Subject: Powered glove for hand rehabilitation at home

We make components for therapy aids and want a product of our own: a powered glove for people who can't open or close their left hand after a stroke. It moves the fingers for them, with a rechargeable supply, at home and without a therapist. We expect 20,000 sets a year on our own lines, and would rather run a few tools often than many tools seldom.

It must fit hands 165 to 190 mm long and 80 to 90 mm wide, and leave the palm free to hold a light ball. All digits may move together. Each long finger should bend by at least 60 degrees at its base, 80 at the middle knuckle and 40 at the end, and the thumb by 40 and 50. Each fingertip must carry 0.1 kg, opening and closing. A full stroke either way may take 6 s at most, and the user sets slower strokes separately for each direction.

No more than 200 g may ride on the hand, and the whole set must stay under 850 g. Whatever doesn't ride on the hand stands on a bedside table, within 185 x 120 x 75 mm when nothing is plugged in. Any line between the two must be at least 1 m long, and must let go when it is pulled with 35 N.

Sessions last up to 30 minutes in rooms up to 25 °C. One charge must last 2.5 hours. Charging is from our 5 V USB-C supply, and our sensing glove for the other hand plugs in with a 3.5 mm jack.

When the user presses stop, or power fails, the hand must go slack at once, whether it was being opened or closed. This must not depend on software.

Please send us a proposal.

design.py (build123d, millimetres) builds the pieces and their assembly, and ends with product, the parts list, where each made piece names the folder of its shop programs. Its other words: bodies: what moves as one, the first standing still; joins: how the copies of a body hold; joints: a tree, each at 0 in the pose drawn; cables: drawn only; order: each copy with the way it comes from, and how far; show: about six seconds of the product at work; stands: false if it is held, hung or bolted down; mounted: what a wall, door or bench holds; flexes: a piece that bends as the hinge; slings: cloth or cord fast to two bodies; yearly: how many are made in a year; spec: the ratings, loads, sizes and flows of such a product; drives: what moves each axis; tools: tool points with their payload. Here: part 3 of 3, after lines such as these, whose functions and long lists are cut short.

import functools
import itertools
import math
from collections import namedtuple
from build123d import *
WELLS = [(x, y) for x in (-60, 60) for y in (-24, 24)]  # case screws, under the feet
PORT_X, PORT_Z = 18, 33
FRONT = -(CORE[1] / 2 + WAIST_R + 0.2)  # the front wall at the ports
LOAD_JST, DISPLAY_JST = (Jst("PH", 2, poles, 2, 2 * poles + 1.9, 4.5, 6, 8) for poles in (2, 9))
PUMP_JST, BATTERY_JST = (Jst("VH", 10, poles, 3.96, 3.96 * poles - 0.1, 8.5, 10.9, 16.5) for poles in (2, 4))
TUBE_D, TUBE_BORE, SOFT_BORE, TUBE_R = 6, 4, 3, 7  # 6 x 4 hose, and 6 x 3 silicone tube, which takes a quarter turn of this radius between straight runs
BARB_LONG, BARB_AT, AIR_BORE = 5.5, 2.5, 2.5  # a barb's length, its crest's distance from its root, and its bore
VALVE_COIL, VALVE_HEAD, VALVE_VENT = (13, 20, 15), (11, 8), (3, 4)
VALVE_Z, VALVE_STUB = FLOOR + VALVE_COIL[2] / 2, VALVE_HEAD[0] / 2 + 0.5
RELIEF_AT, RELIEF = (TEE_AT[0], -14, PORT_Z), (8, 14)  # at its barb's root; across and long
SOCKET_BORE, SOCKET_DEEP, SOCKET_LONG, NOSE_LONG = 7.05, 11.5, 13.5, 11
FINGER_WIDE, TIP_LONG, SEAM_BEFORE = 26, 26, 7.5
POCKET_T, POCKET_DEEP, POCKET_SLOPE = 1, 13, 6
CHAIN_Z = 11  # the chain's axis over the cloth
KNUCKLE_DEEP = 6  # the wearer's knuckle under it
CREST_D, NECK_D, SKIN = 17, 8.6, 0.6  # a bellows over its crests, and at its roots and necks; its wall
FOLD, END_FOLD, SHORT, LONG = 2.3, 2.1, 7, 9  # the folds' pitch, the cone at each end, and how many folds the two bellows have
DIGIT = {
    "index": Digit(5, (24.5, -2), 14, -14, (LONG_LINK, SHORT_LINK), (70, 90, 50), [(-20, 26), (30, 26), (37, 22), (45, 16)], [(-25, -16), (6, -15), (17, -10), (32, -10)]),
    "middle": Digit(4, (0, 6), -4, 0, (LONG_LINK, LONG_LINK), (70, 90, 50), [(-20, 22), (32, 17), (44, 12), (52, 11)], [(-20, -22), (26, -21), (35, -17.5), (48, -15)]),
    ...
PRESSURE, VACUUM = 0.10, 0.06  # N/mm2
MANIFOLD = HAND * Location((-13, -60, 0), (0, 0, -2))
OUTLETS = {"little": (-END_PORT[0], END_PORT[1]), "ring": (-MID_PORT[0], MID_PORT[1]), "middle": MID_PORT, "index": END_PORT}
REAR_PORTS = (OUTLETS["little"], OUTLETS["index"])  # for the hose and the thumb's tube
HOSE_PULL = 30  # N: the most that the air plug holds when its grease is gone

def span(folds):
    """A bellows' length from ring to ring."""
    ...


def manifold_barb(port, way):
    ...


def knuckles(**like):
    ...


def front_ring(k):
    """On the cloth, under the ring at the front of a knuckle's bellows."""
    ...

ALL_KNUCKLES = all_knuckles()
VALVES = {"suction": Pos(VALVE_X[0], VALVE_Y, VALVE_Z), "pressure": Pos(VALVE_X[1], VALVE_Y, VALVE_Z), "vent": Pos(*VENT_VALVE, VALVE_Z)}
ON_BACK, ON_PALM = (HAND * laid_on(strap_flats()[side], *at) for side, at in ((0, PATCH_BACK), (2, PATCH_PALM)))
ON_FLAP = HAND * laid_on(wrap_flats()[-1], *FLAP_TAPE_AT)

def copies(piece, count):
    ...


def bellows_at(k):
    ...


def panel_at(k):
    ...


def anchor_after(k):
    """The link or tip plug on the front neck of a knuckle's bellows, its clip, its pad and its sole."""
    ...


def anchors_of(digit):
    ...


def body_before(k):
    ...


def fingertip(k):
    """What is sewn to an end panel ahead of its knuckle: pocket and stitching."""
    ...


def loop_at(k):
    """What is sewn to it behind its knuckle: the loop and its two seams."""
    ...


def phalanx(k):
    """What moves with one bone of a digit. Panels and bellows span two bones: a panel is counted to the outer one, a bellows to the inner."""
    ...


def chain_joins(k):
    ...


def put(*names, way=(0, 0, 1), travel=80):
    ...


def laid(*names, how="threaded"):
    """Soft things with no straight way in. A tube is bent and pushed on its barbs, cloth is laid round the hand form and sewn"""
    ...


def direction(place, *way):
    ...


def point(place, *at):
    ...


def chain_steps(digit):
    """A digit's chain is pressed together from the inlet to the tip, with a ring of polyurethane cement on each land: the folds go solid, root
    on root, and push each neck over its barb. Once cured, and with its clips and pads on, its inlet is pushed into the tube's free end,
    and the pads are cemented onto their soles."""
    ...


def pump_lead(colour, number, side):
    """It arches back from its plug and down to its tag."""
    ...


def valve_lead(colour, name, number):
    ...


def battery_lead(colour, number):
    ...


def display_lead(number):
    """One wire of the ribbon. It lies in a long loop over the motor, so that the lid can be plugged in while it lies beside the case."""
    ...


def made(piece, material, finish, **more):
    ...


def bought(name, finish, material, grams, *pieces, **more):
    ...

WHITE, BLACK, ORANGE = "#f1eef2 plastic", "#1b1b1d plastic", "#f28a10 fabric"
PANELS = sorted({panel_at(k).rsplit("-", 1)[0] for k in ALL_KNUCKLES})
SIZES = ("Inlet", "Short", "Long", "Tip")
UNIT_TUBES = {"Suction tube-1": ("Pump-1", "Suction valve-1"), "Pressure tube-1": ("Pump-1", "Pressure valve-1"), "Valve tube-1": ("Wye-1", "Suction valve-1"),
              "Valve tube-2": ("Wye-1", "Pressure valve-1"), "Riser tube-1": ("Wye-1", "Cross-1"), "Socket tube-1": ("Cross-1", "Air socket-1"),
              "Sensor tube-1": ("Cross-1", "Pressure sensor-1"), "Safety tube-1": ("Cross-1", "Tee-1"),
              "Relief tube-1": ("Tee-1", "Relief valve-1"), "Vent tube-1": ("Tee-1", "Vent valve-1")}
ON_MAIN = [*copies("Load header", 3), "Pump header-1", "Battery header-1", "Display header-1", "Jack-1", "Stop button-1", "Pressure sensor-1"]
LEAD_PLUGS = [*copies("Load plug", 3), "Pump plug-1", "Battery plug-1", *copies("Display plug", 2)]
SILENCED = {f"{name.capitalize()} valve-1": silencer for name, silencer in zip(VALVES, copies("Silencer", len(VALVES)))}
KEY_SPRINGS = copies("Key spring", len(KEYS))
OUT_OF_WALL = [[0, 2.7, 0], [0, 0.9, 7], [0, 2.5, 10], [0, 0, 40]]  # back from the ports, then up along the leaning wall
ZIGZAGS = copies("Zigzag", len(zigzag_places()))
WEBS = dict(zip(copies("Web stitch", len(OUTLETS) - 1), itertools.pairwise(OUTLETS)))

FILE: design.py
# A bellows pushes on its mean diameter, at its height over the knuckle: N m for each N/mm2, with the knuckle straight. As it closes, the
# folds take more of that push, and give it back on opening: at 1 bar 0.11 N m are left at 45 degrees, 0.07 at 70 and 0.03 at 90.
# Straight, it does not buckle at 1 bar. Over a bent knuckle it arches, and grows to 43 mm at most, the long one to 50.
LEVERAGE = math.pi / 4 * ((CREST_D - SKIN + NECK_D - SKIN) / 2) ** 2 * (CHAIN_Z + KNUCKLE_DEEP) / 1000
GRASP = {"index": (40, 55, 30), "middle": (45, 65, 35), "ring": (45, 65, 35), "little": (45, 65), "thumb": (20, 40)}

pieces = {}
for piece in ("Base", "Body", "Rim"):
    pieces |= made(piece, "ABS", WHITE)
for piece in ("Light mask", "Pump clamp", "Battery cover", "Manifold front", "Manifold back", "Manifold cover", "Manifold base", "Manifold sole"):
    pieces |= made(piece, "ABS", BLACK)
for piece in ("Air socket", "Air plug"):
    pieces |= made(piece, "acetal (POM)", WHITE)
for piece in ("Inlet", "Short link", "Long link", "Tip plug", "Inlet sole", "Short sole", "Long sole"):
    pieces |= made(piece, "ABS", BLACK)
pieces |= made("Short bellows", "TPU", "black rubber") | made("Long bellows", "TPU", "black rubber")
for size in SIZES:
    pieces |= made(f"{size} pad", "ABS", BLACK)
    pieces |= made(f"{size} clip", "stainless steel 304", "stainless steel")  # as hard-drawn spring wire, which yields above 1400 N/mm2
for piece in (*PANELS, "Strap", "Gusset"):
    pieces |= made(piece, "rubber CR", ORANGE)
for piece in ("Main board", "Display board"):
    pieces |= made(piece, "FR4", "green plastic")
pieces |= made("Wrap", "rubber CR", "black fabric") | made("Pocket", "fabric", ORANGE) | made("Finger loop", "fabric", ORANGE)
pieces |= made("Panel", "acrylic", "#55565c plastic")
pieces |= made("Pump sleeve", "silicone", "light grey rubber")
pieces |= {piece: {"bought": "TAPPING 2.9x9.5"} for piece in ("Clamp screw", "Case screw")}
pieces |= {piece: {"bought": "TAPPING 2.2x6.5"} for piece in ("Display screw", "Manifold screw")}
pieces |= {"Board screw": {"bought": "TAPPING 2.9x13"}, "Socket screw": {"bought": "TAPPING 2.9x19"}}
pieces |= {"Foot": {"bought": "FOOT 12x2.5"}, "O-ring": {"bought": "ORING 4.5x1.5"}}
pieces |= bought("diaphragm air pump for 1.5 bar and 0.65 bar of vacuum, 5 L/min free, brushed DC motor 3.7 V 10 W", "steel", "steel", 140, "Pump")
pieces |= bought("3/2 solenoid air valve, normally open, 3.7 V 0.9 W", "steel", "steel", 16, "Suction valve")
pieces |= bought("3/2 solenoid air valve, normally closed, 3.7 V 0.9 W", "steel", "steel", 16, "Pressure valve")
pieces |= bought("2/2 solenoid air valve, normally open, for pressure and vacuum, 3.7 V 0.9 W", "steel", "steel", 16, "Vent valve")
pieces |= bought("porous push-on silencer 3 mm", "white plastic", "HDPE", 0.2, "Silencer")
pieces |= bought("relief valve 1.2 bar, 5 L/min, one 4 mm barb, exhaust to the room", "white plastic", "acetal (POM)", 2, "Relief valve")
pieces |= bought("barbed Y connector 4 mm", "white plastic", "PP", 0.5, "Wye") | bought("barbed cross connector 4 mm", "white plastic", "PP", 0.6, "Cross")
pieces |= bought("barbed T connector 4 mm", "white plastic", "PP", 0.5, "Tee")
pieces |= bought("gauge pressure sensor -100 to 200 kPa, 3 V, side port", "black plastic", "PBT-GF30", 1.5, "Pressure sensor")
pieces |= bought("lithium-ion battery pack 1S2P 18650, 3.7 V 7000 mAh, with protection circuit for 8 A and two 10k thermistors", "blue plastic", "steel", 100, "Battery")
pieces |= bought("double-sided foam tape 0.5 mm", "white plastic", "foam", 0.2, "Battery tape")
pieces |= bought("touch-key spring 9 mm, 5 mm free, tinned steel wire", "steel", "spring steel", 0.2, "Key spring")
pieces |= bought("3.5 mm stereo jack socket for boards", "black plastic", "PA6", 1, "Jack")
pieces |= bought("right-angle push button for boards, 6 x 6 mm, 1 N", "black plastic", "PA6", 0.4, "Stop button")
pieces |= bought("red push-on cap 12 mm for a 3.5 mm plunger", "#c8202a plastic", "ABS", 0.4, "Stop cap")
pieces |= bought("USB-C receptacle, 6 pins, shell 10 mm long, 5 V 3 A", "steel", "stainless steel 304", 0.6, "USB socket")
for piece, jst in (("Load", LOAD_JST), ("Pump", PUMP_JST), ("Battery", BATTERY_JST), ("Display", DISPLAY_JST)):
    for half in ("header", "plug"):
        pieces |= bought(f"JST {jst.series} {half}, {jst.poles} poles, {jst.amps} A", "white plastic", "PA6", round(jst.wide * jst.deep / 100, 1), f"{piece} {half}")
for piece in {name.rsplit("-", 1)[0] for name in UNIT_TUBES}:
    pieces[piece] = {"bought": "silicone tube 6 x 3", "finish": "light grey rubber", "material": "silicone", "tube": TUBE_D}
for digit in DIGIT:
    pieces[f"{digit.capitalize()} tube"] = {"bought": "black silicone tube 6 x 3.5", "finish": "black rubber", "material": "silicone", "tube": TUBE_D}
pieces["Hose"] = {"bought": "polyurethane tube 6 x 4", "finish": BLACK, "material": "TPU", "tube": TUBE_D}
for piece, grams in (("Cuff binding", 0.8), ("Flap binding", 0.4)):
    pieces |= bought("elastic binding tape 8 mm", "black fabric", "fabric", grams, piece)
pieces |= bought("hook tape", "black fabric", "fabric", 0.3, "Flap tape", "Strap tape")
pieces |= bought("polyester sewing thread", "#d97a0c fabric", "fabric", 0.02, "Zigzag", "Box stitch", "Edge stitch", "Loop stitch", "Web stitch", "Gusset stitch")
pieces |= bought("black polyester sewing thread", "#2e2e31 fabric", "fabric", 0.03, "Cuff stitch")

product = {
    "name": "Hand rehabilitation glove with pump unit",
    "yearly": 20000,
    "pieces": pieces,
    "bodies": {"hand": ["Wrap-1", "Base-1"]} | {k.name: phalanx(k) for k in ALL_KNUCKLES},
    "joins": [
        ["Panel-1", "Rim-1", "glue"], ["Light mask-1", "Display board-1", "glue"], ["Display header-2", "Display board-1", "solder"],
        *[[name, "Display board-1", "solder"] for name in KEY_SPRINGS],
        *[[name, "Main board-1", "solder"] for name in (*ON_MAIN, "USB socket-1")],
        *[[name, name.replace("plug", "header"), "press"] for name in LEAD_PLUGS],  # their housings' detents hold them
        ["Stop cap-1", "Stop button-1", "press"],
        ["Battery tape-1", "Base-1", "glue"], ["Battery-1", "Battery tape-1", "glue"],
        ["Pump sleeve-1", "Pump-1", "press"], ["Pump clamp-1", "Pump sleeve-1", "clamp"],
        *[[valve, "Base-1", "snap"] for valve in SILENCED], *[[silencer, valve, "press"] for valve, silencer in SILENCED.items()],
        *[[tube, end, "press"] for tube, ends in UNIT_TUBES.items() for end in ends],
        *[[name, "Base-1", "glue"] for name in copies("Foot", len(WELLS))],
        ["O-ring-1", "Air plug-1", "press"], ["O-ring-1", "Air socket-1", "snap"],
        ["Hose-1", "Air plug-1", "press"], ["Hose-1", "Manifold back-1", "press"], ["Thumb tube-1", "Manifold back-1", "press"],
        *[[f"{digit.capitalize()} tube-1", "Manifold front-1", "press"] for digit in OUTLETS],
        ["Manifold back-1", "Manifold front-1", "weld"], ["Manifold cover-1", "Manifold front-1", "glue"], ["Manifold base-1", "Manifold sole-1", "glue"],
        *[[name, "Wrap-1", "sew"] for name in ("Manifold sole-1", "Cuff binding-1", "Flap binding-1", "Flap tape-1", "Strap-1", *ZIGZAGS)], ["Cuff stitch-1", "Cuff binding-1", "sew"],
        *[[thread, name, "sew"] for thread, fingers in WEBS.items() for name in ("Wrap-1", *[f"{finger.capitalize()} knuckle panel-1" for finger in fingers])],
        *[[name, "Strap-1", "sew"] for name in ("Gusset-1", "Strap tape-1", *copies("Box stitch", 2))], ["Gusset stitch-1", "Gusset-1", "sew"],
        *[join for k in ALL_KNUCKLES for join in chain_joins(k)],
    ],
    "joints": [{"name": k.name, "type": "hinge", "on": body_before(k), "moves": k.name, "at": point(k.place, 0, 0, -KNUCKLE_DEEP),
                "axis": list(direction(k.place * Rot(X=DIGIT[k.digit].lean), 0, 1, 0)),
                "range": [0, DIGIT[k.digit].ranges[k.number]], "flexes": panel_at(k)} for k in ALL_KNUCKLES],
    "slings": [[name, body_before(k), k.name] for k in ALL_KNUCKLES for name in (bellows_at(k), *([] if k.link else loop_at(k)[:1]))],
    # A bellows works against the cloth under it: rated is its pull under vacuum, peak its push under pressure, speed a stroke in
    # one second. Each is listed as a drive, though all thirteen hang on one pump and one air line and move together
    "drives": [{"joint": k.name, "by": [bellows_at(k), panel_at(k)], "rated": round(LEVERAGE * VACUUM, 2), "peak": round(LEVERAGE * PRESSURE, 2),
                "speed": DIGIT[k.digit].ranges[k.number]} for k in ALL_KNUCKLES],
    "tools": [{"on": anchor_after(k)[2], "at": point(k.place, span(LONG) / 2 + TIP_LONG / 2, 0, -POCKET_DEEP), "payload_kg": 0.1} for k in knuckles(link=0)],
    # 5 V 2 A from the USB-C socket, on the main board: the charger, 1 A.
    # 3.7 V from the battery, four leads with its two thermistors, through a 10 A plug and a slow 5 A fuse to the board; the buzzer is on it.
    # 3.7 V drive rail, behind a high-side switch: the pump (2.7 A at 1 bar; 7 A stalled, so it is ramped up) on a 10 A plug and each
    #   of three valves (0.25 A) hang on the main board's transistors by two leads.
    # 3 V 0.3 A from the main board's regulator: controller, pressure sensor, the sensing glove's jack, and by the
    #   nine-way ribbon the display board's lamps and keys.
    # Stop: the red push button on the main board clears a latch by its own contact, and cuts the drive rail without any software.
    #   The pause and power keys clear it too, by one wire of the ribbon. The vent valve then opens the glove to the room, as it does when the battery is flat or the watchdog bites.
    # Heat: one thermistor stops the charger. The other, on the cell beside the motor, is fed from 3 V and read by the controller, which
    #   stops the pump and vents the glove at 50 C in the pack or if that lead is open, and starts again under 40 C. Its timer ends a
    #   session after 30 minutes, in which 9 W warm the case by 19 K.
    "cables": [
        pump_lead("red", 1, 1), pump_lead("black", 2, -1),
        *[valve_lead(colour, name, number) for name in VALVES for number, colour in ((1, "red"), (2, "black"))],
        *[battery_lead(colour, number) for number, colour in enumerate(("red", "black", "yellow", "white"), 1)],
        *[display_lead(number) for number in range(1, DISPLAY_JST.poles + 1)],
    ],
    "order": [
        {"put": ["Wrap-1"]},
        put("Flap tape-1", way=direction(ON_FLAP, 0, -1, 0), travel=50), laid("Cuff binding-1", how="wound"), laid("Cuff stitch-1"),
        put("Flap binding-1", way=direction(ON_PALM, 0, 0, 1), travel=10),
        *[put(panel_at(k), way=direction(k.place, 1, 0, 1), travel=10) for k in ALL_KNUCKLES],
        laid(*WEBS), laid(*ZIGZAGS[::2]), laid(*ZIGZAGS[1::2]),
        *[put(*[anchor[3] for anchor in anchors_of(k.digit)], way=direction(k.place, 0, 0, 1), travel=10) for k in knuckles(number=0)],
        put("Manifold sole-1", way=direction(MANIFOLD, 0, 0, 1), travel=10),
        *[put(name, way=direction(k.place, 0, 0, -1), travel=5) for k in knuckles(link=0) for name in (fingertip(k)[0], loop_at(k)[0])],
        laid(*copies("Edge stitch", len(DIGIT)), *copies("Loop stitch", 2 * len(DIGIT))),
        put("Strap tape-1", way=direction(ON_BACK, 0, 0, 1), travel=10), laid("Strap-1", how="wound"), laid("Gusset-1", how="wound"),
        laid("Gusset stitch-1", *copies("Box stitch", 2)),
        # Tubes and hose go on the bare core, where fingers reach its barbs and their seating shows. Only then is it shut in its cover.
        {"group": "manifold", "steps": [
            {"put": ["Manifold front-1"]},
            *[put(name, way=direction(MANIFOLD, 0, -1, 0), travel=15) for name in ("Manifold back-1", "Thumb tube-1", "Hose-1")],
            *[put(f"{digit.capitalize()} tube-1", way=direction(MANIFOLD, 0, 1, 0), travel=10) for digit in OUTLETS],
            put("Manifold cover-1", way=direction(MANIFOLD, 0, 0, 1), travel=25),
            *[put(*names, way=direction(MANIFOLD, 0, 0, -1), travel=25) for names in (["Manifold base-1"], copies("Manifold screw", 2))]]},
        put("@manifold", way=direction(MANIFOLD, 0, 0, 1), travel=40),
        *[step for digit in DIGIT for step in chain_steps(digit)],
        {"group": "unit", "steps": [
            {"put": ["Base-1"]}, put("Battery tape-1"), put("Battery-1"), put("Battery cover-1"),
            *[step for valve, silencer in SILENCED.items()
              for step in ({"group": valve[:-2], "steps": [{"put": [valve]}, put(silencer, way=(0, 1, 0), travel=10)]}, put(f"@{valve[:-2]}"))],
            laid(*copies("Valve tube", 2)), put("Wye-1", way=(0, -1, 0), travel=8),
            {"group": "pump", "steps": [{"put": ["Pump-1"]}, put("Pump sleeve-1", way=(1, 0, 0), travel=40)]}, put("@pump"),
            put("Pump clamp-1"), put(*copies("Clamp screw", 2)), laid("Suction tube-1", "Pressure tube-1"),
            put("Body-1"),
            {"group": "main", "steps": [{"put": ["Main board-1"]}, put(*ON_MAIN, travel=15), put("USB socket-1", way=(0, 0, -1), travel=15)]},
            {"put": ["@main"], "path": OUT_OF_WALL}, put(*copies("Board screw", 3)), put("Stop cap-1", way=(0, -1, 0), travel=10),
            # The one short tube joins socket and cross on the bench. Every other tube on the cross is bent, and has a free end.
            {"group": "socket", "steps": [{"put": ["Air socket-1"]}, put("Socket tube-1", way=(0, 1, 0), travel=10), put("Cross-1", way=(0, 1, 0), travel=10)]},
            {"put": ["@socket"], "path": OUT_OF_WALL}, put("Socket screw-1"),
            laid("Riser tube-1", "Sensor tube-1", "Safety tube-1"), {"put": ["Tee-1"], "path": [[7, 0, 0], [0, 0, 50]]}, laid("Vent tube-1"),
            *[{"put": [name], "path": [[0, -7, 0], [0, 0, 50]]} for name in ("Relief tube-1", "Relief valve-1")],
            put(*LEAD_PLUGS[:-1]),
            {"group": "lid", "steps": [
                {"put": ["Rim-1"]}, put("Panel-1", travel=30),
                {"group": "display", "steps": [{"put": ["Display board-1"]}, put("Display header-2", way=(0, 0, -1), travel=15),
                                               put(*KEY_SPRINGS, travel=15), put("Light mask-1", travel=30)]},
                put("@display", way=(0, 0, -1), travel=30), put(*copies("Display screw", 4), "Display plug-2", way=(0, 0, -1), travel=30)]},
            put("@lid"), put(*copies("Case screw", 4), way=(0, 0, -1)), put(*copies("Foot", 4), way=(0, 0, -1), travel=10),
        ]},
        {"group": "plug", "steps": [{"put": ["Air plug-1"]}, put("O-ring-1", way=(0, 1, 0), travel=10)]}, put("@plug", way=(0, 1, 0), travel=10),
        put("@unit", way=(0, 1, 0), travel=30),
    ],
    "show": [{"light": True, "seconds": 0.5},
             {"move": {k.name: GRASP[k.digit][k.number] for k in ALL_KNUCKLES}, "seconds": 3},
             {"move": {k.name: 0 for k in ALL_KNUCKLES}, "seconds": 2.5}],
    "stands": False,
    "mounted": ["Wrap-1"],  # the wearer's hand carries the glove, and the unit stands free on its four feet
    "spec": {
        "grams": 730,
        "volts": 3.7, "watts": 10, "run_hours": 2.5,  # the mean of a stroke: pump 7.5 W, valves 1.8 W, boards 0.5 W
        "loads": [{"on": "Manifold back-1", "newtons": HOSE_PULL, "way": list(direction(MANIFOLD, 0, -1, 0)), "at": list(manifold_barb(REAR_PORTS[0], -1).position)}],
        "flows": [{"of": "air", "bar": PRESSURE * 10, "in": point(VALVES["pressure"], 0, -VALVE_HEAD[1] / 2 - 1, 0),
                   "out": point(front_ring(k), 0, 0, CHAIN_Z), "bore": AIR_BORE} for k in knuckles(link=0)]
        + [{"of": "air", "bar": PRESSURE * 10, "in": [PORT_X, FRONT + SOCKET_LONG, PORT_Z], "out": out, "bore": AIR_BORE}
           for out in (point(VALVES["vent"], 0, 0, VALVE_STUB + 1), point(Pos(RELIEF_AT), 0, 1, 0))],
    },
}
